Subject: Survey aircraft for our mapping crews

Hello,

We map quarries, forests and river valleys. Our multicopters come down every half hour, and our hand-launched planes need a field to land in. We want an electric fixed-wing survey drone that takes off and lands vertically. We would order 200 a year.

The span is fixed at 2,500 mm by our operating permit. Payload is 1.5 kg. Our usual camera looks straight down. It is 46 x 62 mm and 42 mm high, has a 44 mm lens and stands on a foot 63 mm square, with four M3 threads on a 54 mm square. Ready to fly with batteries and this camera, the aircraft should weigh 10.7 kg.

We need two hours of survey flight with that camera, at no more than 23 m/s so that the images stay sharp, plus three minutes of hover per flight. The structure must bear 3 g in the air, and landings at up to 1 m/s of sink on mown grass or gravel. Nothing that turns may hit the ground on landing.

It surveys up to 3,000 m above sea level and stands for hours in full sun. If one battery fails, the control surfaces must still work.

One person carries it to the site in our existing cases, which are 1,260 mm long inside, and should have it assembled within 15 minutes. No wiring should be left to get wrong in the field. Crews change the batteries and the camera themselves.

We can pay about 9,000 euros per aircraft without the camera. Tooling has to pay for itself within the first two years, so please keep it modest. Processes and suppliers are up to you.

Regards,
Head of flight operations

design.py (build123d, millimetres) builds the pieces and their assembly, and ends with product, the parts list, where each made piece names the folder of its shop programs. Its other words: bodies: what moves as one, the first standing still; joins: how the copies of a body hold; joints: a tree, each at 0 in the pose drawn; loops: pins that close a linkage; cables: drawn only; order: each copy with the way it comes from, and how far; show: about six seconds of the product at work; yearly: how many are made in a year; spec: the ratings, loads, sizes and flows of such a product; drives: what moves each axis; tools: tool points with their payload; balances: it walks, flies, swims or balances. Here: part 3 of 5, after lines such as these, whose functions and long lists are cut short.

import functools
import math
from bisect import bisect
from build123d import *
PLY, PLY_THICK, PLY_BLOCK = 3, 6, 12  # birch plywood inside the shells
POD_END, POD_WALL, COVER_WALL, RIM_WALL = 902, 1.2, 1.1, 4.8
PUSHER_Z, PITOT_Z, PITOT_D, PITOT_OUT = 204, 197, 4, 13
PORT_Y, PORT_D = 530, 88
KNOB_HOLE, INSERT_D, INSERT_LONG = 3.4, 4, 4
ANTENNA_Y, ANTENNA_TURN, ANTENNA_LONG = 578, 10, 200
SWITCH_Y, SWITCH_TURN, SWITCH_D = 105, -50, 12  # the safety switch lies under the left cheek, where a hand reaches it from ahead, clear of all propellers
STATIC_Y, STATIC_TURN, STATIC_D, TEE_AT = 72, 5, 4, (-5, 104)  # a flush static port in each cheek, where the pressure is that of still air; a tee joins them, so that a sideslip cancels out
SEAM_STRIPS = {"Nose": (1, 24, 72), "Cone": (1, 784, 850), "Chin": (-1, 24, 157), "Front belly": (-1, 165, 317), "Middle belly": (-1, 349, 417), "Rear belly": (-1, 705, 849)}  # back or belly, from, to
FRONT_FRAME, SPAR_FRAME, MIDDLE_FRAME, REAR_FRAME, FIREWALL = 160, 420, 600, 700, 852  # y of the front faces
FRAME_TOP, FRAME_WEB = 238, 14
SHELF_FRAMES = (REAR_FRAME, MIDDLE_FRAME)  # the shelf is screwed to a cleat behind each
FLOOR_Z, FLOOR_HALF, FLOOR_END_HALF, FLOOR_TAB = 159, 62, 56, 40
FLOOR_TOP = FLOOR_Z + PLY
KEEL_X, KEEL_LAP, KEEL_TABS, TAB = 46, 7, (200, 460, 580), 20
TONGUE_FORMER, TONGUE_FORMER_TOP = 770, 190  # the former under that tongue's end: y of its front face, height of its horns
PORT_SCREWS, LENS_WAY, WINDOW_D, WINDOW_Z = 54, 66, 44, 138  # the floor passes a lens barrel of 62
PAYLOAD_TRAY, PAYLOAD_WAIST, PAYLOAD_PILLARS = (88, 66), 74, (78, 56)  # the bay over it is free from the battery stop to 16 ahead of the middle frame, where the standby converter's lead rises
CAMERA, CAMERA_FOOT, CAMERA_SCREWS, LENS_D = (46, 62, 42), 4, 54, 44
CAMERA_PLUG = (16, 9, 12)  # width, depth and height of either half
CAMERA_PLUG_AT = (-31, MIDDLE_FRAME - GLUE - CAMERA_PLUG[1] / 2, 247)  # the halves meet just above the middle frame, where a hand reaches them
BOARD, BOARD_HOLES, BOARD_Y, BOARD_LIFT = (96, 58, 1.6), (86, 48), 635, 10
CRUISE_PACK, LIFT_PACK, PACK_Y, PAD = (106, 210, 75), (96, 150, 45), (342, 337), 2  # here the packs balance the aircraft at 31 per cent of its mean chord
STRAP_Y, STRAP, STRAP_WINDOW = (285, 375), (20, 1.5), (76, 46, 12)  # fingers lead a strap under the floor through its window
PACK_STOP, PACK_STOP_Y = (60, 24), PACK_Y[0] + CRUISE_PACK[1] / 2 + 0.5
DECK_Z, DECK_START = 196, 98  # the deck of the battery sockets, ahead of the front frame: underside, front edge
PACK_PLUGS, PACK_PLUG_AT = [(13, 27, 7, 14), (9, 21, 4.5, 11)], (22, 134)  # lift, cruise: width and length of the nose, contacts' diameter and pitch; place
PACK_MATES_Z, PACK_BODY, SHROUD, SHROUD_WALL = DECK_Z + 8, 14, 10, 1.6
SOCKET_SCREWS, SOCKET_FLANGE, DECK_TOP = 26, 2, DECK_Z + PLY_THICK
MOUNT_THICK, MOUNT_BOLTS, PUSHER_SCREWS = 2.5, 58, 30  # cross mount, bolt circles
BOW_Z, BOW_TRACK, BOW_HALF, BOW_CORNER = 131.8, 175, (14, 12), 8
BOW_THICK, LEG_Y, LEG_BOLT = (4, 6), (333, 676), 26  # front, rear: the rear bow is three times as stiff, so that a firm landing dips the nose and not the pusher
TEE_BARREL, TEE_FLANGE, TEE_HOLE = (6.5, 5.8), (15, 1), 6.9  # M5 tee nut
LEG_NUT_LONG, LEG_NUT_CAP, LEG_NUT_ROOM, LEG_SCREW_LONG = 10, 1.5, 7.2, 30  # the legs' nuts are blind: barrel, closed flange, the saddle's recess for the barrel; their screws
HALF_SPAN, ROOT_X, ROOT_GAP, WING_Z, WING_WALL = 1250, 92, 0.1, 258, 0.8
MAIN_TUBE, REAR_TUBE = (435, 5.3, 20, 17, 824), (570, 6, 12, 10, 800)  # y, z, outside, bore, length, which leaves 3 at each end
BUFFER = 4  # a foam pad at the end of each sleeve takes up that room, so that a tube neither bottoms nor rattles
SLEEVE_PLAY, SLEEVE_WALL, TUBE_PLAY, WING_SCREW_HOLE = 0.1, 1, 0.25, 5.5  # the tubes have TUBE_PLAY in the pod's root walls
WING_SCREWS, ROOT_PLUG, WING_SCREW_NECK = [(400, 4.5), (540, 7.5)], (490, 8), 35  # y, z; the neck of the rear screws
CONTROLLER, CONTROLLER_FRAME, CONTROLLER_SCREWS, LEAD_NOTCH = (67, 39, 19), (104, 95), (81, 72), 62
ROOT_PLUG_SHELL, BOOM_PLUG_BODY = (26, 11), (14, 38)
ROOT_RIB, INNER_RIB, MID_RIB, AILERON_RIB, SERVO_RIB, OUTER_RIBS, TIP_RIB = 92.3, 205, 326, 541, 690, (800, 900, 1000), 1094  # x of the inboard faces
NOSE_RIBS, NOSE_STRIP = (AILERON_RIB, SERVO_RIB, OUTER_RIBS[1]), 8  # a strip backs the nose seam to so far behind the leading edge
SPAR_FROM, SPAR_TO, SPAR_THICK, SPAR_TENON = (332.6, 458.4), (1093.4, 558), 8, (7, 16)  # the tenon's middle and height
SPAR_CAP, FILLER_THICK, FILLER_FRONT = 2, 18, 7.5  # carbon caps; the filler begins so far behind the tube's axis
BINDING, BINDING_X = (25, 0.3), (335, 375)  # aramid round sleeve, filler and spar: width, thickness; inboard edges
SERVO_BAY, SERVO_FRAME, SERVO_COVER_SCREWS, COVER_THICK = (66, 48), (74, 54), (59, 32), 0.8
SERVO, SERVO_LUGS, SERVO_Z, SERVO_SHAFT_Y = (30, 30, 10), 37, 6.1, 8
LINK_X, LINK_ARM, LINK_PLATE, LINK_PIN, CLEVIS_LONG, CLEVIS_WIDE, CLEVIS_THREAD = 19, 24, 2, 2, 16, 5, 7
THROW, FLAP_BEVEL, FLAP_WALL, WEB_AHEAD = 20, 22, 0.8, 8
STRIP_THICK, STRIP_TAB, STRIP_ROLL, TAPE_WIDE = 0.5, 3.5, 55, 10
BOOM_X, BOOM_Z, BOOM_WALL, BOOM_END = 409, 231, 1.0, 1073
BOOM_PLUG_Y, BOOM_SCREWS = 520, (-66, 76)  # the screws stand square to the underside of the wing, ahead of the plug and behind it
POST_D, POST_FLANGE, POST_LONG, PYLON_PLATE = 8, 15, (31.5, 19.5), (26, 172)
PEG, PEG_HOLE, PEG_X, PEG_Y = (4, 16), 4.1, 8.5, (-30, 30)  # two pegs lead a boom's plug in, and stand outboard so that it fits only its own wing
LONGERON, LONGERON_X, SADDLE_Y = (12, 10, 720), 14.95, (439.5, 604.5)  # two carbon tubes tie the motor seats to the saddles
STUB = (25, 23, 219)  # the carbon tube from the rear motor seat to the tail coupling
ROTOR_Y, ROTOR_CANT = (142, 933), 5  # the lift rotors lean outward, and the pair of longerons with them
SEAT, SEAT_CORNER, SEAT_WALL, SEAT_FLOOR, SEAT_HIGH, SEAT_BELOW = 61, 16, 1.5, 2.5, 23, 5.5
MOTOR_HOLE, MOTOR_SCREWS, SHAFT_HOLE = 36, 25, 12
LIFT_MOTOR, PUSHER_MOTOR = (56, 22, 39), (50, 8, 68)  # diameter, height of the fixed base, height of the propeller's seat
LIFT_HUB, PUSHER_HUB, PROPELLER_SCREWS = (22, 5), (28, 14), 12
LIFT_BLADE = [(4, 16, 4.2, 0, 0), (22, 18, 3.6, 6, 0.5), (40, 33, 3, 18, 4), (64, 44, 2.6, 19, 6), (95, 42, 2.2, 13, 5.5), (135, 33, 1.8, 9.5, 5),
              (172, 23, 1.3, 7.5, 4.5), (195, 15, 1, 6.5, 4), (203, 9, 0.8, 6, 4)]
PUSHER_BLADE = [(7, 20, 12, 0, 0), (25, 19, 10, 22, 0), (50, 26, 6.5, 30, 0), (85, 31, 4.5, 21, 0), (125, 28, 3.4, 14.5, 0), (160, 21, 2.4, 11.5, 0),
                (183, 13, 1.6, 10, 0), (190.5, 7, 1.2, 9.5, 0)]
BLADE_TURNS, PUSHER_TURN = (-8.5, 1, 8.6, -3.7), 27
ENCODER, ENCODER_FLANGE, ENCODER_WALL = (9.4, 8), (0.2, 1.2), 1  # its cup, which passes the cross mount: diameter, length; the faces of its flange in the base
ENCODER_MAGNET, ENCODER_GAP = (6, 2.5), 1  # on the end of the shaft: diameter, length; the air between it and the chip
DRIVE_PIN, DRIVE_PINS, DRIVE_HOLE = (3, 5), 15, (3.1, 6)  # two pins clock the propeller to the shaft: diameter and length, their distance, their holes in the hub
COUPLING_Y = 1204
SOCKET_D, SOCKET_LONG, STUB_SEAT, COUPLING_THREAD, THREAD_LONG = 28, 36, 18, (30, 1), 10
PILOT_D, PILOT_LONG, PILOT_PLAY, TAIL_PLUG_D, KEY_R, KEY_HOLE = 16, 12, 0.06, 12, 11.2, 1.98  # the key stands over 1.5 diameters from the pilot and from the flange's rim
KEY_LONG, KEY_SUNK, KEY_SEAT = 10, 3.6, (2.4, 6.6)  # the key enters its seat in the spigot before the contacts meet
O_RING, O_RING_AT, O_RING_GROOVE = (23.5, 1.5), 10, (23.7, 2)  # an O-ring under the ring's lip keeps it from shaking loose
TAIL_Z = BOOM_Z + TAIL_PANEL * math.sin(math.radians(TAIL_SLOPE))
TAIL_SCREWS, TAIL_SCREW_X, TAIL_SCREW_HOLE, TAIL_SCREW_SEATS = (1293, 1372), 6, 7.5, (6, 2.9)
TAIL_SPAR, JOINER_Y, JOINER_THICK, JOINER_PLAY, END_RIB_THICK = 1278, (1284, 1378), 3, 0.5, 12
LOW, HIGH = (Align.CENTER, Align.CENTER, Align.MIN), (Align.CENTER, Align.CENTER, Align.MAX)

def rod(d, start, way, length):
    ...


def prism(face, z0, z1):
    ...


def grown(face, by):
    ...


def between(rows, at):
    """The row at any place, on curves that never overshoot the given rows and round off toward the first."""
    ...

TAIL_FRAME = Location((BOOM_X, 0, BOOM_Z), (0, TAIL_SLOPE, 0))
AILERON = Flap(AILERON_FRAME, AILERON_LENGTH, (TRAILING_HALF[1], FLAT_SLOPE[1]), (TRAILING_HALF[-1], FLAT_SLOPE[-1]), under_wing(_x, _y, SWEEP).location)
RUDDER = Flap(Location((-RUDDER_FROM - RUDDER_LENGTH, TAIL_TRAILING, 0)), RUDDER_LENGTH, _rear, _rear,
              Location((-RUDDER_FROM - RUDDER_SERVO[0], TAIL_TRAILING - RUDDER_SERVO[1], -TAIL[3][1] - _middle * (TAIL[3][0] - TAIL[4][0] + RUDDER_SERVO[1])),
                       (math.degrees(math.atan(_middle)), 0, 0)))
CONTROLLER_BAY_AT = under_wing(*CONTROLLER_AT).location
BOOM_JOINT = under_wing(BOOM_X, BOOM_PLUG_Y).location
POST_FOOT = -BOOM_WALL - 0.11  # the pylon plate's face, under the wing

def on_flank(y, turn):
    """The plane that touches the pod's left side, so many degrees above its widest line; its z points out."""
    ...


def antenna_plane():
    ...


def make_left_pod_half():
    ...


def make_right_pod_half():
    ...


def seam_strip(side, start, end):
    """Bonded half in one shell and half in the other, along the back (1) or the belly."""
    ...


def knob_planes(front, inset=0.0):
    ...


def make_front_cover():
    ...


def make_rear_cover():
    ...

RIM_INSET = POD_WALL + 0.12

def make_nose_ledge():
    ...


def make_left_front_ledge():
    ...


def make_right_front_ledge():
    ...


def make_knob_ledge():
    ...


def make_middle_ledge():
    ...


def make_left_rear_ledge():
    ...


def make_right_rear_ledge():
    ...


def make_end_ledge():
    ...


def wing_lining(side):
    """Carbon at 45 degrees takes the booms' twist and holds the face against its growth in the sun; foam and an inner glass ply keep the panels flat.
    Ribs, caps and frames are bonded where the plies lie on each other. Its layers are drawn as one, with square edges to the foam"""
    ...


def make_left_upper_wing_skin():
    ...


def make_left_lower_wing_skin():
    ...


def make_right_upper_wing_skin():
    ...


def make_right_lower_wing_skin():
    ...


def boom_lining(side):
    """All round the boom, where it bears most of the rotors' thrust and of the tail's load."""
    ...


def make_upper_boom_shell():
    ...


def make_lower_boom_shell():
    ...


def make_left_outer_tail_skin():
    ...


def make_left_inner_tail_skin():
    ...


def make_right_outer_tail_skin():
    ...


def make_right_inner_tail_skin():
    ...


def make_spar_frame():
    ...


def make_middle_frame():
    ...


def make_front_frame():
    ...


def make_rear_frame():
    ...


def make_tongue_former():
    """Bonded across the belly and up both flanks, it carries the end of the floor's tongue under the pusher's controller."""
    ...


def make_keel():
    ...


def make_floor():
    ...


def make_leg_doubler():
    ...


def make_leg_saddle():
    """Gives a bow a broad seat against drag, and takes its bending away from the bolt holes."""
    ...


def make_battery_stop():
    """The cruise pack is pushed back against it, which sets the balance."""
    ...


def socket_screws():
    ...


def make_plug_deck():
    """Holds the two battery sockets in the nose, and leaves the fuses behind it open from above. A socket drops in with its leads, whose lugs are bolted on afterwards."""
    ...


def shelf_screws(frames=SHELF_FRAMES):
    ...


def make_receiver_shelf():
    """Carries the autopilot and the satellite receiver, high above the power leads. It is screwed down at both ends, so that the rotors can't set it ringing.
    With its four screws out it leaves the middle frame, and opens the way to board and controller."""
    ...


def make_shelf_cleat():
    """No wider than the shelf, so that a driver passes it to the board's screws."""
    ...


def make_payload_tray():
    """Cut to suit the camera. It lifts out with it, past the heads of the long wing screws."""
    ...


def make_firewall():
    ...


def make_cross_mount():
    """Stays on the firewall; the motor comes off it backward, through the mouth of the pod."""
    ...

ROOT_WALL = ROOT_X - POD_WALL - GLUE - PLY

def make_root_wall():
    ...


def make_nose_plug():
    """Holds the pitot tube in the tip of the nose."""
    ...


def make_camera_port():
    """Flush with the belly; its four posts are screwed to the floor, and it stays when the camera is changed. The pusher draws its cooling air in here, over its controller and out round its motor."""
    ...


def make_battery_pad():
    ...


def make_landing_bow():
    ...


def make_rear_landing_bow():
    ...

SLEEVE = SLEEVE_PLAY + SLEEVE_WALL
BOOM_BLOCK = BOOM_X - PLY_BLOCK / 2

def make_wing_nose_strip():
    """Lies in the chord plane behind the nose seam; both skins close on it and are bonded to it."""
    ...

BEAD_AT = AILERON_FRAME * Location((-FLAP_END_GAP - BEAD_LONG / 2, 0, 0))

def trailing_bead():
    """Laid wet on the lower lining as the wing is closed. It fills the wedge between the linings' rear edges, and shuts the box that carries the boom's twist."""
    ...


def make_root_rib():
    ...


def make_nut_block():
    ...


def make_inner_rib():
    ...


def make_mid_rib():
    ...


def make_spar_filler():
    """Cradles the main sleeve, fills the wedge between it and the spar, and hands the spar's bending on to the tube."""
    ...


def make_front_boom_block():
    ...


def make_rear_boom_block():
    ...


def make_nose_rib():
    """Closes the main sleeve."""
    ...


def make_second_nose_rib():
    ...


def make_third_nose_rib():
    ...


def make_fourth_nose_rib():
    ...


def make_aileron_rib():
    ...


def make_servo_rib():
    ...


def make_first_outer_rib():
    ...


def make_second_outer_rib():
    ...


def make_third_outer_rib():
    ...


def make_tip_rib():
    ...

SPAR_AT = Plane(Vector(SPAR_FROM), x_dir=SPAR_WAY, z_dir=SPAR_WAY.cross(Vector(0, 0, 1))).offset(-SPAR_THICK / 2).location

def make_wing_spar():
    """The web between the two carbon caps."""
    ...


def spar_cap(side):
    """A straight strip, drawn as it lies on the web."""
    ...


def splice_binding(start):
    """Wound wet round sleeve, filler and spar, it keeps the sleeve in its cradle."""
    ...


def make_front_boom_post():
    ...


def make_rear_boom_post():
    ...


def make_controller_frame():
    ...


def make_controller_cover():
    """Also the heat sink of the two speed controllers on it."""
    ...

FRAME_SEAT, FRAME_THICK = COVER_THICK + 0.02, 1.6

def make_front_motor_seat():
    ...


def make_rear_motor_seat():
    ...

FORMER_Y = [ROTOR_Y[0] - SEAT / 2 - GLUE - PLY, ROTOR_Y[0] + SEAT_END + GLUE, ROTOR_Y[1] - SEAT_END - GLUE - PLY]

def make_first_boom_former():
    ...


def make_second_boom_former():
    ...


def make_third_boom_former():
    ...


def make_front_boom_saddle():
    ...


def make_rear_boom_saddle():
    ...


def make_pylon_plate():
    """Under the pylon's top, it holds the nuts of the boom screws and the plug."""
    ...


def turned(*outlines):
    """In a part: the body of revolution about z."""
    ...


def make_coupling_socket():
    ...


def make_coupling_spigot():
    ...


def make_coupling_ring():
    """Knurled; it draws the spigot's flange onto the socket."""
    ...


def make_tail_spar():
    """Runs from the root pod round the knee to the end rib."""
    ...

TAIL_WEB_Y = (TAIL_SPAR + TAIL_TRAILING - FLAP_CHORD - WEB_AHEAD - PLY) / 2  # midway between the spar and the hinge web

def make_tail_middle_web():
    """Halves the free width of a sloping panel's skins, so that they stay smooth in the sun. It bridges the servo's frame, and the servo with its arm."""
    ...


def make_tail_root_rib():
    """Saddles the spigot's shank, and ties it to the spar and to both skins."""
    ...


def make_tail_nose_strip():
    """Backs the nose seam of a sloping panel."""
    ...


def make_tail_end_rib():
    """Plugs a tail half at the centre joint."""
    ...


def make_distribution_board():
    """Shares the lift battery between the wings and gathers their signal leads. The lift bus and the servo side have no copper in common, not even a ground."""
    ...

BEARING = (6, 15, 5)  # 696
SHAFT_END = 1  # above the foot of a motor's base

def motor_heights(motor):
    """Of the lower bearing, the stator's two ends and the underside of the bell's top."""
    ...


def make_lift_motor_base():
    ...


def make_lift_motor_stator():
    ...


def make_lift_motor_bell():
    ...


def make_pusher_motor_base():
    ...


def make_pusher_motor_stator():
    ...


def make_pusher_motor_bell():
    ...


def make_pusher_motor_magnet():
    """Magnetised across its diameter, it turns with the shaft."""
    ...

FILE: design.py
def make_pusher_motor_encoder():
    """A cup over the magnet, with the angle chip in its floor. It comes out backward with the motor."""
    (d, long), (front, back) = ENCODER, ENCODER_FLANGE
    room, floor = d / 2 - ENCODER_WALL, SHAFT_END - ENCODER_MAGNET[1] - ENCODER_GAP
    with BuildPart() as encoder:
        turned([(0, -long), (d / 2, -long), (d / 2, front), (BEARING[1] / 2, front), (BEARING[1] / 2, back), (room, back), (room, floor), (0, floor)])
        chamfer(encoder.faces().sort_by(Axis.Z)[0].edges(), 0.5)
    return encoder.part


def tube(d, bore, long):
    with BuildPart() as part:
        Cylinder(d / 2, long, align=LOW)
        Cylinder(bore / 2, long, align=LOW, mode=Mode.SUBTRACT)
    return part.part


def make_motor_bearing():
    return tube(BEARING[1], BEARING[0], BEARING[2])


BLADE_SECTION = [(0.5, 0), (0.38, 0.36), (0.1, 0.5), (-0.22, 0.34), (-0.5, 0)]  # shares of the chord and of the thickness


def propeller(rows, hub, bore, hand):
    """Two blades that push toward z when they turn anticlockwise (1) or clockwise."""
    sections = []
    for k in range(15):
        r = rows[0][0] + (rows[-1][0] - rows[0][0]) * k / 14
        chord, thick, angle, rise = between(rows, r)
        place = lambda u, h: Vector(r, hand * chord * u, thick * h).rotate(Axis.X, hand * angle) + Vector(0, 0, hub[1] / 2 + rise)
        sections.append(Wire([Edge.make_spline([place(u, side * h) for u, h in BLADE_SECTION[::side]], parameters=[0, 1, 2, 3, 4]) for side in (1, -1)]))
    blade = Solid.make_loft(sections)
    with BuildPart() as part:
        Cylinder(hub[0] / 2, hub[1], align=LOW)
        with PolarLocations(0, 2):
            add(blade)
        Hole(bore / 2)
    return part.part


def lift_propeller(hand):
    with BuildPart() as part:
        add(propeller(LIFT_BLADE, LIFT_HUB, 4.1, hand))
        with GridLocations(PROPELLER_SCREWS, 0, 2, 1):
            Hole(1.6)
    return part.part


def make_anticlockwise_propeller():
    return lift_propeller(1)


def make_clockwise_propeller():
    return lift_propeller(-1)


def make_pusher_propeller():
    """The holes for the drive pins lie across the grain. It fits either way round, and parks level both ways."""
    with BuildPart() as part:
        add(propeller(PUSHER_BLADE, PUSHER_HUB, 6.1, -1))
        with Locations((0, 0, PUSHER_HUB[1])), GridLocations(0, DRIVE_PINS, 1, 2):
            Hole(DRIVE_HOLE[0] / 2, DRIVE_HOLE[1])
    return part.part


def make_propeller_plate():
    with BuildPart() as plate:
        with BuildSketch():
            SlotOverall(LIFT_HUB[0], 12)
            with GridLocations(PROPELLER_SCREWS, 0, 2, 1):
                Circle(1.6, mode=Mode.SUBTRACT)
        extrude(amount=2)
    return plate.part


def make_servo():
    """Lying flat, its shaft toward x."""
    with BuildPart() as case:
        Box(*SERVO)
        fillet(case.edges().filter_by(Axis.X), 1.5)
        with BuildSketch():
            RectangleRounded(7, SERVO_LUGS + 5.6, 2.5)
            with GridLocations(0, SERVO_LUGS, 1, 2):
                Circle(1.2, mode=Mode.SUBTRACT)
        extrude(amount=0.5, both=True)
        add(rod(8, (SERVO[0] / 2, SERVO_SHAFT_Y, 0), (1, 0, 0), 1))
        add(rod(5.06, (SERVO[0] / 2 - 6, SERVO_SHAFT_Y, 0), (1, 0, 0), 7), mode=Mode.SUBTRACT)
    return case.part


def make_servo_arm():
    """With the servo's output shaft and the screw that holds it on."""
    with BuildPart() as arm:
        with BuildSketch():
            Circle(3.8)
            Polygon((-3, 0), (-2.4, -LINK_ARM), (2.4, -LINK_ARM), (3, 0), align=None)
            with Locations((0, -LINK_ARM)):
                Circle(2.6)
                Circle(LINK_PIN / 2 + 0.03, mode=Mode.SUBTRACT)
        extrude(amount=LINK_PLATE / 2, both=True)
        Cylinder(2.5, LINK_X - SERVO[0] / 2 + 5.9, align=HIGH)
        Cylinder(2, LINK_PLATE / 2 + 1.2, align=LOW)
    return arm.part


def make_clevis():
    """Its pin lies along x, and its rod comes from y."""
    with BuildPart() as fork:
        with BuildSketch(Plane.YZ):
            with Locations((4, 0)):
                SlotOverall(12.4, 4.4)
            Circle(LINK_PIN / 2 + 0.05, mode=Mode.SUBTRACT)
        extrude(amount=CLEVIS_WIDE / 2, both=True)
        add(rod(4, (0, 7, 0), (0, 1, 0), CLEVIS_LONG - 7))
        Box(LINK_PLATE + 0.3, 14, 6, mode=Mode.SUBTRACT)
        add(rod(2, (0, CLEVIS_LONG, 0), (0, -1, 0), CLEVIS_THREAD), mode=Mode.SUBTRACT)
    return fork.part


def rod_length(flap):
    return round(flap.reach - 2 * CLEVIS_LONG + 2 * (CLEVIS_THREAD - 1.5))


def pushrod(flap):
    with BuildPart() as part:
        Cylinder(1, rod_length(flap), align=HIGH)
    return part.part


def hinge_tape(flap):
    with BuildPart() as tape:
        Box(flap.length - 2, TAPE_WIDE, 0.15, align=LOW)
    return tape.part


# ---------------------------------------------------------------- bought: electrics
def case(size, corner=2.0, ports=0):
    """A unit that stands on z = 0, with two rows of sockets in its lid."""
    with BuildPart() as part:
        with BuildSketch():
            RectangleRounded(*size[:2], corner)
        extrude(amount=size[2])
        chamfer(part.faces().sort_by(Axis.Z)[-1].edges(), 0.6)
        if ports:
            with Locations((0, 0, size[2])), GridLocations(size[0] / 2, size[1] / ports, 2, ports):
                Box(size[0] / 4, 4, 6, mode=Mode.SUBTRACT)
    return part.part


def speed_controller(size):
    with BuildPart() as part:
        add(case(size))
        with Locations((0, 0, size[2])), GridLocations(0, 4, 1, int(size[1] / 4) - 1):
            Box(size[0] - 14, 2, 6, mode=Mode.SUBTRACT)  # between the cooling fins
    return part.part


def battery(size):
    with BuildPart() as pack:
        Box(*size, align=LOW)
        fillet(pack.edges().filter_by(Axis.Y), 4)
    return pack.part


def make_battery_strap():
    """Round the floor and both packs."""
    shoulder, low = FLOOR_TOP + PAD + CRUISE_PACK[2], FLOOR_Z - 0.02
    side = [(CRUISE_PACK[0] / 2 + 0.02, low), (CRUISE_PACK[0] / 2 + 0.02, shoulder), (LIFT_PACK[0] / 2 + 0.02, shoulder + LIFT_PACK[2] + 0.02)]
    with BuildSketch() as inside:
        Polygon(*side, *[(-x, z) for x, z in side[::-1]], align=None)
        fillet(inside.vertices().group_by(Axis.Y)[-1], 3)
    with BuildPart() as strap:
        with BuildSketch(Plane.XZ):
            add(grown(inside.sketch.face(), STRAP[1]))
            add(inside.sketch, mode=Mode.SUBTRACT)
        extrude(amount=STRAP[0] / 2, both=True)
    return strap.part


def make_satellite_receiver():
    with BuildPart() as puck:
        Cylinder(28, 16, align=LOW)
        fillet(puck.edges().sort_by(Axis.Z)[-1], 6)
    return puck.part


def make_camera():
    with BuildPart() as camera:
        add(case(CAMERA, 3))
        with BuildSketch():
            RectangleRounded(CAMERA_SCREWS + 9, CAMERA_SCREWS + 9, 4.5)
            with GridLocations(CAMERA_SCREWS, CAMERA_SCREWS, 2, 2):
                Circle(1.5, mode=Mode.SUBTRACT)
        extrude(amount=CAMERA_FOOT)
        Cylinder(LENS_D / 2, PAYLOAD_TOP - WINDOW_Z - 4, align=HIGH)
    return camera.part


def make_camera_window():
    with BuildPart() as glass:
        Cylinder(WINDOW_D / 2, 1, align=LOW)
    return glass.part


def contacts(places, male, long=5.5):
    """In a connector whose mating face is z = 0: pointed pins that stand out of it, or the funnelled holes for them."""
    for x, y, d in places:
        with Locations((x, y, 0)):
            if male:
                Cylinder(d / 2, long - 0.5, align=LOW)
                with Locations((0, 0, long)):
                    Cone(d / 2, d / 2 - 0.3, 0.5, align=HIGH)
            else:
                Cylinder(d / 2 + 0.03, long + 0.5, align=HIGH, mode=Mode.SUBTRACT)
                Cone(d / 2 + 0.03, d / 2 + 0.53, 0.7, align=HIGH, mode=Mode.SUBTRACT)


ROOT_CONTACTS = [(-9, 0, 5), (9, 0, 5), *[(x, y, 1) for x in (-3, 0, 3) for y in (-1.5, 1.5)]]
BOOM_CONTACTS = [(0, 4 * k, 2.5) for k in range(-4, 5)]
TAIL_CONTACTS = [(x, 0, 1.5) for x in (-3, 0, 3)]
CAMERA_CONTACTS = [(-5, 0, 2.5), *[(x, 0, 1) for x in (-1, 2, 5)]]  # the thick one is the key


def root_connector(flange_at, male):
    with BuildPart() as part:
        with BuildSketch():
            RectangleRounded(*ROOT_PLUG_SHELL, 2.5)
        extrude(amount=-flange_at - 7)
        with BuildSketch(Plane.XY.offset(-flange_at)):
            RectangleRounded(ROOT_PLUG_SHELL[0] + 10, ROOT_PLUG_SHELL[1] + 4, 2)
        extrude(amount=-1.5)
        contacts(ROOT_CONTACTS, male)
    return part.part


def make_root_socket():
    return root_connector(ROOT_X - ROOT_WALL, False)


def make_root_plug():
    return root_connector(PLY, True)


def boom_connector(deep, male):
    with BuildPart() as part:
        with BuildSketch():
            RectangleRounded(*BOOM_PLUG_BODY, 2)
        extrude(amount=-deep)
        contacts(BOOM_CONTACTS, male)
    return part.part


def tail_connector(deep, male):
    with BuildPart() as part:
        Cylinder(TAIL_PLUG_D / 2 - 0.05, deep, align=HIGH)
        contacts(TAIL_CONTACTS, male)
    return part.part


def camera_connector(male):
    """Power and trigger of the camera in one; its key lets it in one way round only."""
    with BuildPart() as part:
        with BuildSketch():
            RectangleRounded(*CAMERA_PLUG[:2], 1.5)
        extrude(amount=-CAMERA_PLUG[2])
        contacts(CAMERA_CONTACTS, male)
    return part.part


def pack_outline(size, more=0.0):
    """The two corners at its minus end are cut off, so that a plug goes in one way round only."""
    x, y, cut = size[0] / 2 + more, size[1] / 2 + more, size[0] / 4 + 0.6 * more
    return Face(Wire.make_polygon([(-x, -y), (x, -y), (x, y - cut), (x - cut, y), (cut - x, y), (-x, y - cut)]))


def pack_poles(size):
    return [(0, side * size[3] / 2, size[2]) for side in (1, -1)]


def pack_plug(size):
    """On a pack's leads: the live contacts lie sunk in its nose, which points up."""
    with BuildPart() as plug:
        add(prism(pack_outline(size), -SHROUD, 0))
        add(prism(pack_outline(size, SHROUD_WALL), -SHROUD - PACK_BODY, -SHROUD))
        contacts(pack_poles(size), False, SHROUD - 2)
    return plug.part


def pack_socket(size):
    """In the aircraft: its pins end inside the shroud, where no plug of the other size reaches a contact to them."""
    with BuildPart() as socket:
        with BuildSketch(Plane.XY.offset(DECK_TOP - PACK_MATES_Z)):
            RectangleRounded(SOCKET_SCREWS + 7, 10, 3)
            with GridLocations(SOCKET_SCREWS, 0, 2, 1):
                Circle(1.2, mode=Mode.SUBTRACT)
        extrude(amount=SOCKET_FLANGE)
        add(prism(pack_outline(size, SHROUD_WALL), -PACK_BODY, SHROUD))
        add(prism(pack_outline(size, 0.1), 0, SHROUD), mode=Mode.SUBTRACT)
        contacts(pack_poles(size), True, SHROUD - 2)
    return socket.part


def make_safety_switch():
    """Its bezel lies on z = 0."""
    with BuildPart() as switch:
        turned([(0, -18), (SWITCH_D / 2, -18), (SWITCH_D / 2, 0), (7, 0), (7, 0.8), (6, 1.5), (4.5, 1.5), (4.5, 1), (4, 1), (4, 1.5), (0, 1.5)])
    return switch.part


def make_antenna():
    """Its stud passes the pod's wall along -z, and its rod hangs along -y."""
    with BuildPart() as whip:
        add(Solid.revolve(Face(Wire.make_polygon([(0, 5), (4.5, 5), (4.5, -130), (2.7, -150), (2.5, -ANTENNA_LONG), (0, -ANTENNA_LONG)])), 360, Axis.Y).moved(Location((0, 0, 14))))
        Cylinder(5.5, 19.5, align=LOW)
        Cylinder(3, 8, align=HIGH)
    return whip.part


def buffer(tube_row):
    with BuildPart() as pad:
        Cylinder(tube_row[2] / 2 + SLEEVE_PLAY, BUFFER, align=LOW)
    return pad.part


def make_pitot_tube():
    with BuildPart() as probe:
        turned([(0.5, 0), (1.2, 0), (PITOT_D / 2, 3), (PITOT_D / 2, 90), (0.5, 90)])
    return probe.part

def make_static_port():
    """Its face is flush with the skin at z = 0; its flange is bonded on inside."""
    seat = -POD_WALL - 0.2
    with BuildPart() as port:
        turned([(0.5, 0), (STATIC_D / 2, 0), (STATIC_D / 2, seat), (4.5, seat), (4.5, seat - 1), (1.1, seat - 1), (1.1, -8), (0.5, -8)])
    return port.part


def make_hose_tee():
    """Lies on z = 0, with its stem toward y."""
    with BuildPart() as tee:
        Box(6, 6, 5, align=LOW)
        for d, mode in ((2.2, Mode.ADD), (1, Mode.SUBTRACT)):
            add([rod(d, (-9, 0, 2.5), (1, 0, 0), 18), rod(d, (0, 0, 2.5), (0, 1, 0), 9)], mode=mode)
    return tee.part


# ---------------------------------------------------------------- bought: fasteners
def shank(d, long):
    return [(0, -long), (0.38 * d, -long), (d / 2, 0.12 * d - long), (d / 2, 0)]


def hexagon(across, z, high, mode=Mode.ADD):
    with BuildSketch(Plane.XY.offset(z), mode=Mode.PRIVATE) as plan:
        RegularPolygon(across / 2, 6, major_radius=False)
    add(Solid.extrude(plan.sketch.face(), (0, 0, high)), mode=mode)


def cap_screw(d, long):
    """ISO 4762"""
    head, key = {2: (3.8, 1.5), 3: (5.5, 2.5), 4: (7, 3)}[d]
    with BuildPart() as screw:
        turned(shank(d, long), [(head / 2, 0), (head / 2, 0.9 * d), (0.45 * head, d), (0, d)])
        hexagon(key, 0.45 * d, d, Mode.SUBTRACT)
    return screw.part


def domed(head, high):
    return [(head / 2, 0), (head / 2, 0.15 * high), (0.45 * head, 0.45 * high), (0.34 * head, 0.8 * high), (0.2 * head, high), (0, high)]


def button_screw(d, long):
    """ISO 7380"""
    head, high, key = {3: (5.7, 1.65, 2), 5: (9.5, 2.75, 3)}[d]
    with BuildPart() as screw:
        turned(shank(d, long), domed(head, high))
        hexagon(key, 0.35 * high, high, Mode.SUBTRACT)
    return screw.part


def pan_screw(d, long):
    """ISO 7045 in M3; the other sizes are tapping screws."""
    head, high = {2.2: (4.2, 1.83), 2.9: (5.5, 2.41), 3: (5.6, 2.4)}[d]
    with BuildPart() as screw:
        turned(shank(d, long) if d == 3 else [(0, -long), (0.1 * d, -long), (d / 2, 0.8 * d - long), (d / 2, 0)],
               [(head / 2, 0), (head / 2, 0.5 * high), (0.42 * head, 0.8 * high), (0.3 * head, high), (0, high)])
        with Locations((0, 0, high)), PolarLocations(0, 2, 0, 180):
            Box(0.5 * head, 0.12 * head, high, mode=Mode.SUBTRACT)
    return screw.part


def nut(d, across, high, collar=0.0):
    with BuildPart() as part:
        hexagon(across, 0, high)
        Cylinder(0.47 * across, high + collar, align=LOW)
        Hole(d / 2)
    return part.part


def make_tee_nut():
    """The wood's face is z = 0."""
    with BuildPart() as part:
        Cylinder(TEE_FLANGE[0] / 2, TEE_FLANGE[1], align=LOW)
        Cylinder(TEE_BARREL[0] / 2, TEE_BARREL[1], align=HIGH)
        Hole(2.5)
    return part.part


def make_leg_nut():
    """The wood's face is z = 0. Its flange is closed, so that a screw which is too long stops on steel and never reaches the pack above."""
    with BuildPart() as part:
        Cylinder(TEE_FLANGE[0] / 2, LEG_NUT_CAP, align=LOW)
        Cylinder(TEE_BARREL[0] / 2, LEG_NUT_LONG, align=HIGH)
        Cylinder(2.5, LEG_NUT_LONG, align=HIGH, mode=Mode.SUBTRACT)
    return part.part


def make_insert():
    with BuildPart() as part:
        Cylinder(INSERT_D / 2, INSERT_LONG, align=HIGH)
        Hole(1.5)
    return part.part


def make_standoff():
    with BuildPart() as part:
        hexagon(5.5, 0, BOARD_LIFT)
        Hole(1.5)
    return part.part


def make_coupling_o_ring():
    with BuildPart() as ring:
        Torus(sum(O_RING) / 2, O_RING[1] / 2)
    return ring.part


def dowel(d, long):
    with BuildPart() as pin:
        Cylinder(d / 2, long, align=LOW)
        chamfer(pin.edges().filter_by(GeomType.CIRCLE), 0.1 * d)
    return pin.part


def thumb_screw(head, high):
    """M3 x 6, knurled."""
    with BuildPart() as screw:
        turned(shank(3, 6), [(head / 2 - 0.3, 0), (head / 2, 0.3), (head / 2, high - 0.5), (head / 2 - 0.8, high), (0, high)])
        with PolarLocations(head / 2, 24):
            Box(0.6, 0.6, high, rotation=(0, 0, 45), align=LOW, mode=Mode.SUBTRACT)
    return screw.part


def wing_screw(neck):
    """M5 x 16 with a nylon wing head; a neck brings the head out from under the hatch's ledge."""
    with BuildPart() as screw:
        collar = [(9, 0), (9, 3), (8, 4)]
        turned(shank(5, 16), collar, [(5, 4), (5, neck), *[(r, neck + z) for r, z in collar]] if neck else [], [(0, neck + 4)])
        with BuildSketch(Plane.XZ.offset(-3)):
            with Locations((0, neck + 3)):
                RectangleRounded(16, 10, 2.5, align=(Align.CENTER, Align.MIN))
        extrude(amount=6)
    return screw.part


# ---------------------------------------------------------------- where the pieces stand; of each pair the left one comes first
def opposite(place, thick=None):
    """The mirrored place of a piece that is symmetric about its x = 0, or of a flat one of that thickness."""
    plane, flip = Plane(place), lambda v: Vector(-v.X, v.Y, v.Z)
    if thick is None:
        return Plane(flip(plane.origin), x_dir=-flip(plane.x_dir), z_dir=flip(plane.z_dir)).location
    return Plane(flip(plane.origin + plane.z_dir * thick), x_dir=flip(plane.x_dir), z_dir=-flip(plane.z_dir)).location


def both(*places, thick=None):
    return [*places, *[opposite(place, thick) for place in places]]


def at(x=0.0, y=0.0, z=0.0, turn=(0, 0, 0)):
    return Location((x, y, z), turn)


def corners(wide, deep, z=0.0, turn=(0, 0, 0)):
    return [at(x * wide / 2, y * deep / 2, z, turn) for x in (1, -1) for y in (1, -1)]


def across(y, thick=PLY):
    return Plane.XZ.offset(-y - thick).location


def chordwise(x, thick=PLY):
    return both(WING * Plane.YZ.offset(x).location, thick=thick)


OVER, OUTWARD, INWARD, AFT, AHEAD = (180, 0, 0), (0, 90, 0), (0, -90, 0), (-90, 0, 0), (90, 0, 0)  # where they turn z
WING, BOOM_AT = at(z=WING_Z), at(BOOM_X, 0, BOOM_Z)
JOINT, BAY = WING * BOOM_JOINT, WING * CONTROLLER_BAY_AT
TAIL_AT, TAIL_MIDDLE = both(TAIL_FRAME), at(z=TAIL_Z)
COUPLING = TAIL_FRAME * at(y=COUPLING_Y, turn=AFT)
SEATS = both(*[BOOM_AT * at(y=y, turn=(0, ROTOR_CANT, 0)) * at(z=-SEAT_BELOW, turn=(0, 0, turn)) for y, turn in zip(ROTOR_Y, (0, 180))])
MOTORS = [seat * at(z=SEAT_FLOOR) for seat in SEATS]  # left front, left rear, right front, right rear
LONGERONS = [boom * at(side * LONGERON_X, (sum(ROTOR_Y) - LONGERON[2]) / 2, turn=AFT) for boom in both(BOOM_AT * at(turn=(0, ROTOR_CANT, 0))) for side in (1, -1)]
ROTORS = [motor * at(turn=(0, 0, turn)) for motor, turn in zip(MOTORS, BLADE_TURNS)]
HUBS = [rotor * at(z=LIFT_MOTOR[2]) for rotor in ROTORS]
MOUNT = at(0, FIREWALL + PLY_THICK, PUSHER_Z, AFT)
PUSHER = MOUNT * at(z=MOUNT_THICK)
PUSHER_NUT = PUSHER * at(z=PUSHER_MOTOR[2] + PUSHER_HUB[1])
MOTOR_SQUARE, PUSHER_SQUARE, MOUNT_SQUARE = [[circle / math.sqrt(2)] * 2 for circle in (MOTOR_SCREWS, PUSHER_SCREWS, MOUNT_BOLTS)]
BEARINGS = [place * at(z=z) for place, motor in [*[(m, LIFT_MOTOR) for m in MOTORS], (PUSHER, PUSHER_MOTOR)] for z in (motor_heights(motor)[0], motor_heights(motor)[2] - BEARING[2])]

FLAPS = [AILERON, AILERON, RUDDER, RUDDER]  # left and right aileron, left and right ruddervator
PANELS = [(WING, AILERON), (TAIL_FRAME, RUDDER)]


def on_hinges(local):
    """A place for each of the four surfaces, from its place seen from the left one's hinge line."""
    return [place for panel, flap in PANELS for place in both(panel * flap.hinge * local(flap))]


def in_bays(local, thick=None):
    return [place for panel, flap in PANELS for place in both(panel * flap.bay * local, thick=thick)]


def along_rod(flap, y=0.0, turn=(0, 0, 0)):
    """On the pushrod, y behind the pin of the servo's arm."""
    return at(*(flap.shaft - Vector(0, 0, LINK_ARM)), (math.degrees(math.atan2(-flap.shaft.Z, -flap.shaft.Y)), 0, 0)) * at(y=y, turn=turn)


HINGES, SERVOS = on_hinges(lambda flap: at()), in_bays(at(z=SERVO_Z), thick=0)
SHAFTS = on_hinges(lambda flap: Plane(flap.shaft, x_dir=(0, 1, 0), z_dir=(1, 0, 0)).location)
ARM_PINS, HORN_PINS = on_hinges(along_rod), on_hinges(lambda flap: along_rod(flap, flap.reach, (0, 0, 180)))
RODS = on_hinges(lambda flap: along_rod(flap, (flap.reach + rod_length(flap)) / 2, AFT))
END_CAPS = [hinge * Plane.YZ.offset(x).location for hinge, flap in zip(HINGES, FLAPS) for x in (flap.length / 2 - FLAP_WALL, -flap.length / 2)]
COVER_SCREWS = [bay * place for bay in in_bays(at()) for place in corners(*SERVO_COVER_SCREWS, FRAME_SEAT - COVER_THICK, OVER)]
LUG_SCREWS = [bay * at(0, side * SERVO_LUGS / 2, SERVO_Z - 0.5, OVER) for bay in in_bays(at()) for side in (1, -1)]

KNOBS = [plane.location for front in (True, False) for plane in knob_planes(front)]
LEG_BOLTS = [at(side * LEG_BOLT, y) for y in LEG_Y for side in (1, -1)]
LEG_SEATS = [bolt * at(z=BOW_Z - BOW_THICK[k // 2], turn=OVER) for k, bolt in enumerate(LEG_BOLTS)]
TEE_NUTS = [*both(*[WING * at(ROOT_RIB + PLY + PLY_THICK, y, z, OUTWARD) for y, z in WING_SCREWS]),
            *both(*[JOINT * at(0, y, POST_FOOT - PLY_THICK, OVER) for y in BOOM_SCREWS])]
ROOT_SOCKET_AT, ROOT_PLUG_AT = [WING * Plane((x, *ROOT_PLUG), x_dir=(0, way, 0), z_dir=(way, 0, 0)).location for x, way in ((ROOT_X, 1), (ROOT_RIB, -1))]
PACK_TOP = FLOOR_TOP + PAD + CRUISE_PACK[2]
BOARD_Z, SHELF_TOP, PAYLOAD_TOP = FLOOR_TOP + BOARD_LIFT, FRAME_TOP + PLY, FLOOR_TOP + BOARD_LIFT + PLY
BOARD_AT, PORT_AT, SATELLITE_Y = at(y=BOARD_Y), at(y=PORT_Y), 700
PILLARS = [middle * place for middle, pattern in ((BOARD_AT, BOARD_HOLES), (PORT_AT, PAYLOAD_PILLARS)) for place in corners(*pattern, FLOOR_TOP)]
# size, place; each rail has its own main fuse, monitor, servo fuse and regulator, the lift rail on the left and the cruise rail on the right
MAIN_FUSE, MONITOR = ((60, 22, 16), (31, 189, FLOOR_TOP)), ((12, 36, 24), (64, 268, FLOOR_TOP))
SERVO_FUSE, REGULATOR = ((14, 38, 12), (64, 338, FLOOR_TOP)), ((12, 52, 20), (64, 390, FLOOR_TOP))
AUTOPILOT, RADIO, RECEIVER = ((62, 44, 18), (0, 634, SHELF_TOP)), ((44, 24, 11), (26, 684, FLOOR_TOP)), ((44, 22, 13), (-26, 684, FLOOR_TOP))
SWITCH_AT, STATIC_AT, PACK_SOCKETS = on_flank(SWITCH_Y, SWITCH_TURN).location, on_flank(STATIC_Y, STATIC_TURN).location, both(at(*PACK_PLUG_AT, PACK_MATES_Z))
AIRSPEED, PUSHER_CONTROLLER = ((22, 24, 8), (0, FRONT_FRAME, 220)), ((80, 36, 22), (0, 756, FLOOR_TOP))
STANDBY, CAMERA_MATES = ((56, 26, 12), (0, 582, FLOOR_TOP)), at(*CAMERA_PLUG_AT)  # the converter that keeps the pusher's controller alive; the camera's connector


def sleeve(tube_row, end):
    return tube(tube_row[2] + 2 * SLEEVE, tube_row[2] + 2 * SLEEVE_PLAY, end - ROOT_RIB)


if __name__ == "__main__":
    upper_boom, lower_boom, upper_lining, lower_lining = make_upper_boom_shell(), make_lower_boom_shell(), boom_lining(1), boom_lining(-1)
    clockwise, anticlockwise = make_clockwise_propeller(), make_anticlockwise_propeller()
    assembly = Compound(children=[
        Location() * make_left_pod_half(),  # Left pod half-1
        Location() * make_right_pod_half(),  # Right pod half-1
        Location() * seam_strip(*SEAM_STRIPS["Nose"]),  # Nose seam strip-1
        Location() * seam_strip(*SEAM_STRIPS["Cone"]),  # Cone seam strip-1
        Location() * seam_strip(*SEAM_STRIPS["Chin"]),  # Chin seam strip-1
        Location() * seam_strip(*SEAM_STRIPS["Front belly"]),  # Front belly seam strip-1
        Location() * seam_strip(*SEAM_STRIPS["Middle belly"]),  # Middle belly seam strip-1
        Location() * seam_strip(*SEAM_STRIPS["Rear belly"]),  # Rear belly seam strip-1
        Location() * make_front_cover(),  # Front cover-1
        Location() * make_rear_cover(),  # Rear cover-1
        Location() * make_nose_ledge(),  # Nose ledge-1
        Location() * make_left_front_ledge(),  # Left front ledge-1
        Location() * make_right_front_ledge(),  # Right front ledge-1
        Location() * make_knob_ledge(),  # Knob ledge-1
        Location() * make_middle_ledge(),  # Middle ledge-1
        Location() * make_left_rear_ledge(),  # Left rear ledge-1
        Location() * make_right_rear_ledge(),  # Right rear ledge-1
        Location() * make_end_ledge(),  # End ledge-1
        *[place * at(z=-RIM_INSET - 0.2) * make_insert() for place in KNOBS],  # Insert
        *[place * thumb_screw(13, 5) for place in KNOBS[:3]],  # Front cover knob
        *[place * thumb_screw(12, 2.5) for place in KNOBS[3:]],  # Rear cover screw
        across(FRONT_FRAME) * make_front_frame(),  # Front frame-1
        across(SPAR_FRAME) * make_spar_frame(),  # Spar frame-1
        across(MIDDLE_FRAME) * make_middle_frame(),  # Middle frame-1
        across(REAR_FRAME) * make_rear_frame(),  # Rear frame-1
        across(TONGUE_FORMER) * make_tongue_former(),  # Tongue former-1
        *[place * make_keel() for place in both(Plane.YZ.offset(KEEL_X).location, thick=PLY)],  # Keel
        at(z=FLOOR_Z) * make_floor(),  # Floor-1
        *[at(0, y, FLOOR_Z - PLY_THICK) * make_leg_doubler() for y in LEG_Y],  # Leg doubler
        at(z=DECK_Z) * make_plug_deck(),  # Plug deck-1
        at(z=FLOOR_TOP) * across(PACK_STOP_Y) * make_battery_stop(),  # Battery stop-1
        *[at(0, y - REAR_FRAME, FRAME_TOP - PLY_BLOCK) * make_shelf_cleat() for y in SHELF_FRAMES],  # Shelf cleat
        at(z=FRAME_TOP) * make_receiver_shelf(),  # Receiver shelf-1
        *[at(x, y, SHELF_TOP) * pan_screw(2.9, 13) for x, y in shelf_screws()],  # Shelf screw
        across(FIREWALL, PLY_THICK) * make_firewall(),  # Firewall-1
        *[place * make_root_wall() for place in chordwise(ROOT_WALL)],  # Root wall
        *[place * make_root_socket() for place in both(ROOT_SOCKET_AT)],  # Root socket
        Location() * make_nose_plug(),  # Nose plug-1
        at(0, -PITOT_OUT, PITOT_Z, AFT) * make_pitot_tube(),  # Pitot tube-1
        *[place * make_static_port() for place in both(STATIC_AT)],  # Static port
        at(*TEE_AT, DECK_TOP) * make_hose_tee(),  # Hose tee-1
        *[place * make_antenna() for place in both(antenna_plane().location)],  # Antenna
        *[place * at(z=-POD_WALL - 0.07, turn=OVER) * tube(12, 6.4, 1.6) for place in both(antenna_plane().location)],  # Antenna washer
        *[place * at(z=-POD_WALL - 1.67, turn=OVER) * nut(6, 10, 3) for place in both(antenna_plane().location)],  # Antenna nut
        SWITCH_AT * make_safety_switch(),  # Safety switch-1
        SWITCH_AT * at(z=-POD_WALL - 0.8, turn=OVER) * nut(SWITCH_D, 14, 2),  # Switch nut-1
        Location() * make_camera_port(),  # Camera port-1
        at(0, PORT_Y, WINDOW_Z + 0.03) * make_camera_window(),  # Camera window-1
        *[PORT_AT * place * pan_screw(2.9, 13) for place in corners(PORT_SCREWS, PORT_SCREWS, FLOOR_TOP)],  # Port screw
        PORT_AT * at(z=PAYLOAD_TOP - PLY) * make_payload_tray(),  # Payload tray-1
        *[place * at(z=z, turn=turn) * pan_screw(3, 6) for z, turn in ((-PLY, OVER), (BOARD_LIFT + PLY, (0, 0, 0))) for place in PILLARS[4:]],  # Tray screw
        PORT_AT * at(z=PAYLOAD_TOP) * make_camera(),  # Camera-1
        *[PORT_AT * place * pan_screw(3, 6) for place in corners(CAMERA_SCREWS, CAMERA_SCREWS, PAYLOAD_TOP - PLY, OVER)],  # Camera screw
        at(0, LEG_Y[0], BOW_Z - BOW_THICK[0]) * make_landing_bow(),  # Landing bow-1
        at(0, LEG_Y[1], BOW_Z - BOW_THICK[1]) * make_rear_landing_bow(),  # Rear landing bow-1
        *[at(0, y, BOW_Z) * make_leg_saddle() for y in LEG_Y],  # Leg saddle
        *[seat * tube(10, 5.3, 1) for seat in LEG_SEATS],  # Leg washer
        *[seat * at(z=1) * button_screw(5, LEG_SCREW_LONG) for seat in LEG_SEATS],  # Leg screw
        *[bolt * at(z=FLOOR_Z) * make_leg_nut() for bolt in LEG_BOLTS],  # Leg nut
        *[place * make_tee_nut() for place in TEE_NUTS],  # Tee nut

        at(0, PACK_Y[0], FLOOR_TOP) * make_battery_pad(),  # Battery pad-1
        at(0, PACK_Y[0], FLOOR_TOP + PAD) * battery(CRUISE_PACK),  # Cruise battery-1
        at(0, PACK_Y[1], PACK_TOP) * battery(LIFT_PACK),  # Lift battery-1
        *[at(y=y) * make_battery_strap() for y in STRAP_Y],  # Battery strap
        PACK_SOCKETS[0] * pack_socket(PACK_PLUGS[0]),  # Lift battery socket-1
        PACK_SOCKETS[1] * pack_socket(PACK_PLUGS[1]),  # Cruise battery socket-1
        *[at(x, y, DECK_TOP + SOCKET_FLANGE) * pan_screw(2.2, 6.5) for x, y in socket_screws()],  # Socket screw
        PACK_SOCKETS[0] * at(turn=(0, 180, 0)) * pack_plug(PACK_PLUGS[0]),  # Lift battery plug-1
        PACK_SOCKETS[1] * at(turn=(0, 180, 0)) * pack_plug(PACK_PLUGS[1]),  # Cruise battery plug-1
        at(*MAIN_FUSE[1]) * case(MAIN_FUSE[0], 4),  # Lift fuse-1
        opposite(at(*MAIN_FUSE[1])) * case(MAIN_FUSE[0], 4),  # Cruise fuse-1
        *[place * case(SERVO_FUSE[0], 3) for place in both(at(*SERVO_FUSE[1]))],  # Servo fuse
        at(0, BOARD_Y, BOARD_Z) * make_distribution_board(),  # Distribution board-1
        *[place * make_standoff() for place in PILLARS],  # Standoff
        *[BOARD_AT * place * pan_screw(3, 6) for place in corners(*BOARD_HOLES, FLOOR_Z, OVER) + corners(*BOARD_HOLES, BOARD_Z + BOARD[2])],  # Board screw
        at(*AUTOPILOT[1]) * case(AUTOPILOT[0], 4, 5),  # Flight controller-1
        *[place * case(REGULATOR[0]) for place in both(at(*REGULATOR[1]))],  # Regulator
        *[place * case(MONITOR[0]) for place in both(at(*MONITOR[1]))],  # Power monitor
        at(*RADIO[1]) * case(RADIO[0]),  # Telemetry radio-1
        at(*RECEIVER[1]) * case(RECEIVER[0], 2, 2),  # Radio receiver-1
        at(*AIRSPEED[1], AHEAD) * case(AIRSPEED[0]),  # Airspeed sensor-1
        at(*STANDBY[1]) * case(STANDBY[0]),  # Standby converter-1
        CAMERA_MATES * camera_connector(False),  # Camera socket-1
        CAMERA_MATES * at(turn=OVER) * camera_connector(True),  # Camera plug-1
        at(0, SATELLITE_Y, SHELF_TOP) * make_satellite_receiver(),  # Satellite receiver-1
        at(*PUSHER_CONTROLLER[1], (0, 0, 90)) * speed_controller(PUSHER_CONTROLLER[0]),  # Pusher controller-1

        MOUNT * make_cross_mount(),  # Cross mount-1
        *[MOUNT * place * button_screw(3, 16) for place in corners(*MOUNT_SQUARE, MOUNT_THICK)],  # Mount screw
        *[MOUNT * place * tube(7, 3.2, 0.5) for place in corners(*MOUNT_SQUARE, -PLY_THICK, OVER)],  # Mount washer
        *[MOUNT * place * nut(3, 5.5, 2.4, 1.6) for place in corners(*MOUNT_SQUARE, -PLY_THICK - 0.5, OVER)],  # Mount nut
        *[MOUNT * place * cap_screw(4, 8) for place in corners(*PUSHER_SQUARE, 0, OVER)],  # Pusher motor screw
        PUSHER * make_pusher_motor_base(),  # Pusher motor base-1
        PUSHER * make_pusher_motor_stator(),  # Pusher motor stator-1
        PUSHER * at(turn=(0, 0, -PUSHER_TURN)) * make_pusher_motor_bell(),  # Pusher motor bell-1
        PUSHER * make_pusher_motor_magnet(),  # Pusher motor magnet-1
        PUSHER * make_pusher_motor_encoder(),  # Pusher motor encoder-1
        *[place * make_motor_bearing() for place in BEARINGS[8:]],  # Pusher motor bearing
        PUSHER_NUT * at(turn=OVER) * at(turn=(0, 0, PUSHER_TURN)) * make_pusher_propeller(),  # Pusher propeller-1
        PUSHER_NUT * tube(18, 6.4, 1.6),  # Propeller washer-1
        PUSHER_NUT * at(z=1.6) * nut(6, 10, 5.2, 1.8),  # Propeller nut-1

        WING * at(-MAIN_TUBE[4] / 2, *MAIN_TUBE[:2], OUTWARD) * tube(*MAIN_TUBE[2:]),  # Main wing tube-1
        WING * at(-REAR_TUBE[4] / 2, *REAR_TUBE[:2], OUTWARD) * tube(*REAR_TUBE[2:]),  # Rear wing tube-1
        *[place * wing_screw(0) for place in both(WING * at(ROOT_WALL, *WING_SCREWS[0], INWARD))],  # Wing screw
        *[place * wing_screw(WING_SCREW_NECK) for place in both(WING * at(ROOT_WALL, *WING_SCREWS[1], INWARD))],  # Long wing screw
        WING * make_left_upper_wing_skin(),  # Left upper wing skin-1
        WING * make_left_lower_wing_skin(),  # Left lower wing skin-1
        WING * make_right_upper_wing_skin(),  # Right upper wing skin-1
        WING * make_right_lower_wing_skin(),  # Right lower wing skin-1
        WING * wing_lining(1),  # Left upper wing lining-1
        WING * wing_lining(-1),  # Left lower wing lining-1
        WING * mirror(wing_lining(1), Plane.YZ),  # Right upper wing lining-1
        WING * mirror(wing_lining(-1), Plane.YZ),  # Right lower wing lining-1
        *[place * make_root_rib() for place in chordwise(ROOT_RIB)],  # Root rib
        *[place * make_nut_block() for place in both(*[WING * at(ROOT_RIB + PLY, y, z, OUTWARD) for y, z in WING_SCREWS], thick=PLY_THICK)],  # Nut block
        *[place * make_root_plug() for place in both(ROOT_PLUG_AT)],  # Root plug
        *[place * sleeve(MAIN_TUBE, BOOM_BLOCK + PLY_BLOCK) for place in both(WING * at(ROOT_RIB, *MAIN_TUBE[:2], OUTWARD), thick=BOOM_BLOCK + PLY_BLOCK - ROOT_RIB)],  # Main sleeve
        *[place * sleeve(REAR_TUBE, BOOM_BLOCK) for place in both(WING * at(ROOT_RIB, *REAR_TUBE[:2], OUTWARD), thick=BOOM_BLOCK - ROOT_RIB)],  # Rear sleeve
        *[place * buffer(MAIN_TUBE) for place in both(WING * at(BOOM_BLOCK + PLY_BLOCK, *MAIN_TUBE[:2], INWARD))],  # Main tube buffer
        *[place * buffer(REAR_TUBE) for place in both(WING * at(BOOM_BLOCK, *REAR_TUBE[:2], INWARD))],  # Rear tube buffer
        *[place * make_inner_rib() for place in chordwise(INNER_RIB)],  # Inner rib
        *[place * make_mid_rib() for place in chordwise(MID_RIB, PLY_THICK)],  # Mid rib

        *[place * make_spar_filler() for place in both(WING * at(z=MAIN_TUBE[1] - FILLER_THICK / 2), thick=FILLER_THICK)],  # Spar filler
        *[place * make_front_boom_block() for place in chordwise(BOOM_BLOCK, PLY_BLOCK)],  # Front boom block
        *[place * make_rear_boom_block() for place in chordwise(BOOM_BLOCK, PLY_BLOCK)],  # Rear boom block
        *[place * make_nose_rib() for place in chordwise(BOOM_BLOCK + PLY_BLOCK)],  # Nose rib
        *[place * make_second_nose_rib() for place in chordwise(NOSE_RIBS[0])],  # Second nose rib
        *[place * make_third_nose_rib() for place in chordwise(NOSE_RIBS[1])],  # Third nose rib
        *[place * make_fourth_nose_rib() for place in chordwise(NOSE_RIBS[2])],  # Fourth nose rib
        *[place * make_wing_nose_strip() for place in both(WING * at(z=-PLY / 2), thick=PLY)],  # Wing nose strip
        *[place * trailing_bead() for place in both(WING * BEAD_AT)],  # Trailing bead
        *[place * make_aileron_rib() for place in chordwise(AILERON_RIB)],  # Aileron rib
        *[place * make_servo_rib() for place in chordwise(SERVO_RIB)],  # Servo rib
        *[place * make_first_outer_rib() for place in chordwise(OUTER_RIBS[0])],  # First outer rib
        *[place * make_second_outer_rib() for place in chordwise(OUTER_RIBS[1])],  # Second outer rib
        *[place * make_third_outer_rib() for place in chordwise(OUTER_RIBS[2])],  # Third outer rib
        *[place * make_tip_rib() for place in chordwise(TIP_RIB)],  # Tip rib
        *[place * make_wing_spar() for place in both(WING * SPAR_AT, thick=SPAR_THICK)],  # Wing spar
        *[place * spar_cap(1) for place in both(WING * SPAR_AT, thick=SPAR_THICK)],  # Upper spar cap
        *[place * spar_cap(-1) for place in both(WING * SPAR_AT, thick=SPAR_THICK)],  # Lower spar cap
        WING * splice_binding(BINDING_X[0]),  # Left inner binding-1
        WING * splice_binding(BINDING_X[1]),  # Left outer binding-1
        WING * mirror(splice_binding(BINDING_X[0]), Plane.YZ),  # Right inner binding-1
        WING * mirror(splice_binding(BINDING_X[1]), Plane.YZ),  # Right outer binding-1
        *[place * make_front_boom_post() for place in both(JOINT * at(0, BOOM_SCREWS[0], POST_FOOT))],  # Front boom post
        *[place * make_rear_boom_post() for place in both(JOINT * at(0, BOOM_SCREWS[1], POST_FOOT))],  # Rear boom post
        *[place * button_screw(5, 40) for place in both(JOINT * at(0, BOOM_SCREWS[0], POST_FOOT + POST_LONG[0]))],  # Front boom screw
        *[place * button_screw(5, 25) for place in both(JOINT * at(0, BOOM_SCREWS[1], POST_FOOT + POST_LONG[1]))],  # Rear boom screw
        *[place * boom_connector(11, False) for place in both(JOINT * at(turn=OVER))],  # Boom socket
        *[place * make_controller_frame() for place in both(BAY * at(z=FRAME_SEAT))],  # Controller frame
        *[place * make_controller_cover() for place in both(BAY * at(z=FRAME_SEAT - COVER_THICK))],  # Controller cover
        *[place * speed_controller(CONTROLLER) for place in both(*[BAY * at(0, side * (CONTROLLER[1] + 0.6) / 2, FRAME_SEAT) for side in (-1, 1)])],  # Lift controller
        *[place * pan_screw(2.2, 6.5) for place in COVER_SCREWS + both(*[BAY * hole for hole in corners(*CONTROLLER_SCREWS, FRAME_SEAT - COVER_THICK, OVER)])],  # Cover screw

        *[place * upper_boom for place in both(BOOM_AT)],  # Upper boom shell
        *[place * lower_boom for place in both(BOOM_AT)],  # Lower boom shell
        *[place * upper_lining for place in both(BOOM_AT)],  # Upper boom lining
        *[place * lower_lining for place in both(BOOM_AT)],  # Lower boom lining
        *[place * across(FORMER_Y[0]) * make_first_boom_former() for place in both(BOOM_AT)],  # First boom former
        *[place * make_second_boom_former() for place in both(BOOM_AT * across(FORMER_Y[1]), thick=PLY)],  # Second boom former
        *[place * make_third_boom_former() for place in both(BOOM_AT * across(FORMER_Y[2]), thick=PLY)],  # Third boom former
        *[place * tube(*LONGERON) for place in LONGERONS],  # Longeron
        *[place * make_front_boom_saddle() for place in both(BOOM_AT * across(SADDLE_Y[0], PLY_THICK), thick=PLY_THICK)],  # Front boom saddle
        *[place * make_rear_boom_saddle() for place in both(BOOM_AT * across(SADDLE_Y[1], PLY_THICK), thick=PLY_THICK)],  # Rear boom saddle
        *[place * make_pylon_plate() for place in both(JOINT * at(z=POST_FOOT - PLY_THICK), thick=PLY_THICK)],  # Pylon plate
        *[place * dowel(*PEG) for place in both(*[JOINT * at(PEG_X, y, POST_FOOT - PLY_THICK) for y in PEG_Y])],  # Boom peg
        *[place * boom_connector(22, True) for place in both(JOINT * at(z=-0.1))],  # Boom plug
        *[place * make_front_motor_seat() for place in SEATS[::2]],  # Front motor seat
        *[place * make_rear_motor_seat() for place in SEATS[1::2]],  # Rear motor seat
        *[seat * place * cap_screw(3, 8) for seat in SEATS for place in corners(*MOTOR_SQUARE, 0, OVER)],  # Lift motor screw
        *[place * make_lift_motor_base() for place in MOTORS],  # Lift motor base
        *[place * make_lift_motor_stator() for place in MOTORS],  # Lift motor stator
        *[place * make_lift_motor_bell() for place in ROTORS],  # Lift motor bell
        *[place * make_motor_bearing() for place in BEARINGS[:8]],  # Lift motor bearing
        *[place * clockwise for place in (HUBS[0], HUBS[3])],  # Clockwise propeller
        *[place * anticlockwise for place in (HUBS[1], HUBS[2])],  # Anticlockwise propeller
        *[place * at(z=LIFT_HUB[1]) * make_propeller_plate() for place in HUBS],  # Propeller plate
        *[place * at(side * PROPELLER_SCREWS / 2, 0, LIFT_HUB[1] + 2) * cap_screw(3, 12) for place in HUBS for side in (1, -1)],  # Propeller screw
        *[place * tube(*STUB) for place in both(COUPLING * at(z=STUB_SEAT - SOCKET_LONG - STUB[2]))],  # Tail stub
        *[place * make_coupling_socket() for place in both(COUPLING)],  # Coupling socket
        *[place * dowel(2, KEY_LONG) for place in both(COUPLING * at(0, KEY_R, -KEY_SUNK))],  # Key pin
        *[place * tail_connector(6, False) for place in both(COUPLING * at(z=-PILOT_LONG + 0.1))],  # Tail socket
        *[place * make_coupling_spigot() for place in both(COUPLING)],  # Coupling spigot
        *[place * make_coupling_o_ring() for place in both(COUPLING * at(z=O_RING_AT))],  # Coupling O-ring
        *[place * make_coupling_ring() for place in both(COUPLING)],  # Coupling ring
        *[place * tail_connector(12, True) for place in both(COUPLING * at(z=-PILOT_LONG + 0.3, turn=OVER))],  # Tail plug

        TAIL_AT[0] * make_left_outer_tail_skin(),  # Left outer tail skin-1
        TAIL_AT[0] * make_left_inner_tail_skin(),  # Left inner tail skin-1
        TAIL_AT[1] * make_right_outer_tail_skin(),  # Right outer tail skin-1
        TAIL_AT[1] * make_right_inner_tail_skin(),  # Right inner tail skin-1
        *[place * make_tail_spar() for place in both(TAIL_FRAME * across(TAIL_SPAR), thick=PLY)],  # Tail spar
        *[place * make_tail_middle_web() for place in both(TAIL_FRAME * across(TAIL_WEB_Y), thick=PLY)],  # Tail middle web
        *[place * make_tail_root_rib() for place in (TAIL_FRAME, TAIL_AT[1] * at(turn=(0, 180, 0)))],  # Tail root rib
        *[place * make_tail_nose_strip() for place in both(TAIL_FRAME * at(z=-PLY / 2), thick=PLY)],  # Tail nose strip
        *[place * make_tail_end_rib() for place in both(TAIL_MIDDLE * at(TAIL_SCREW_X))],  # Tail end rib
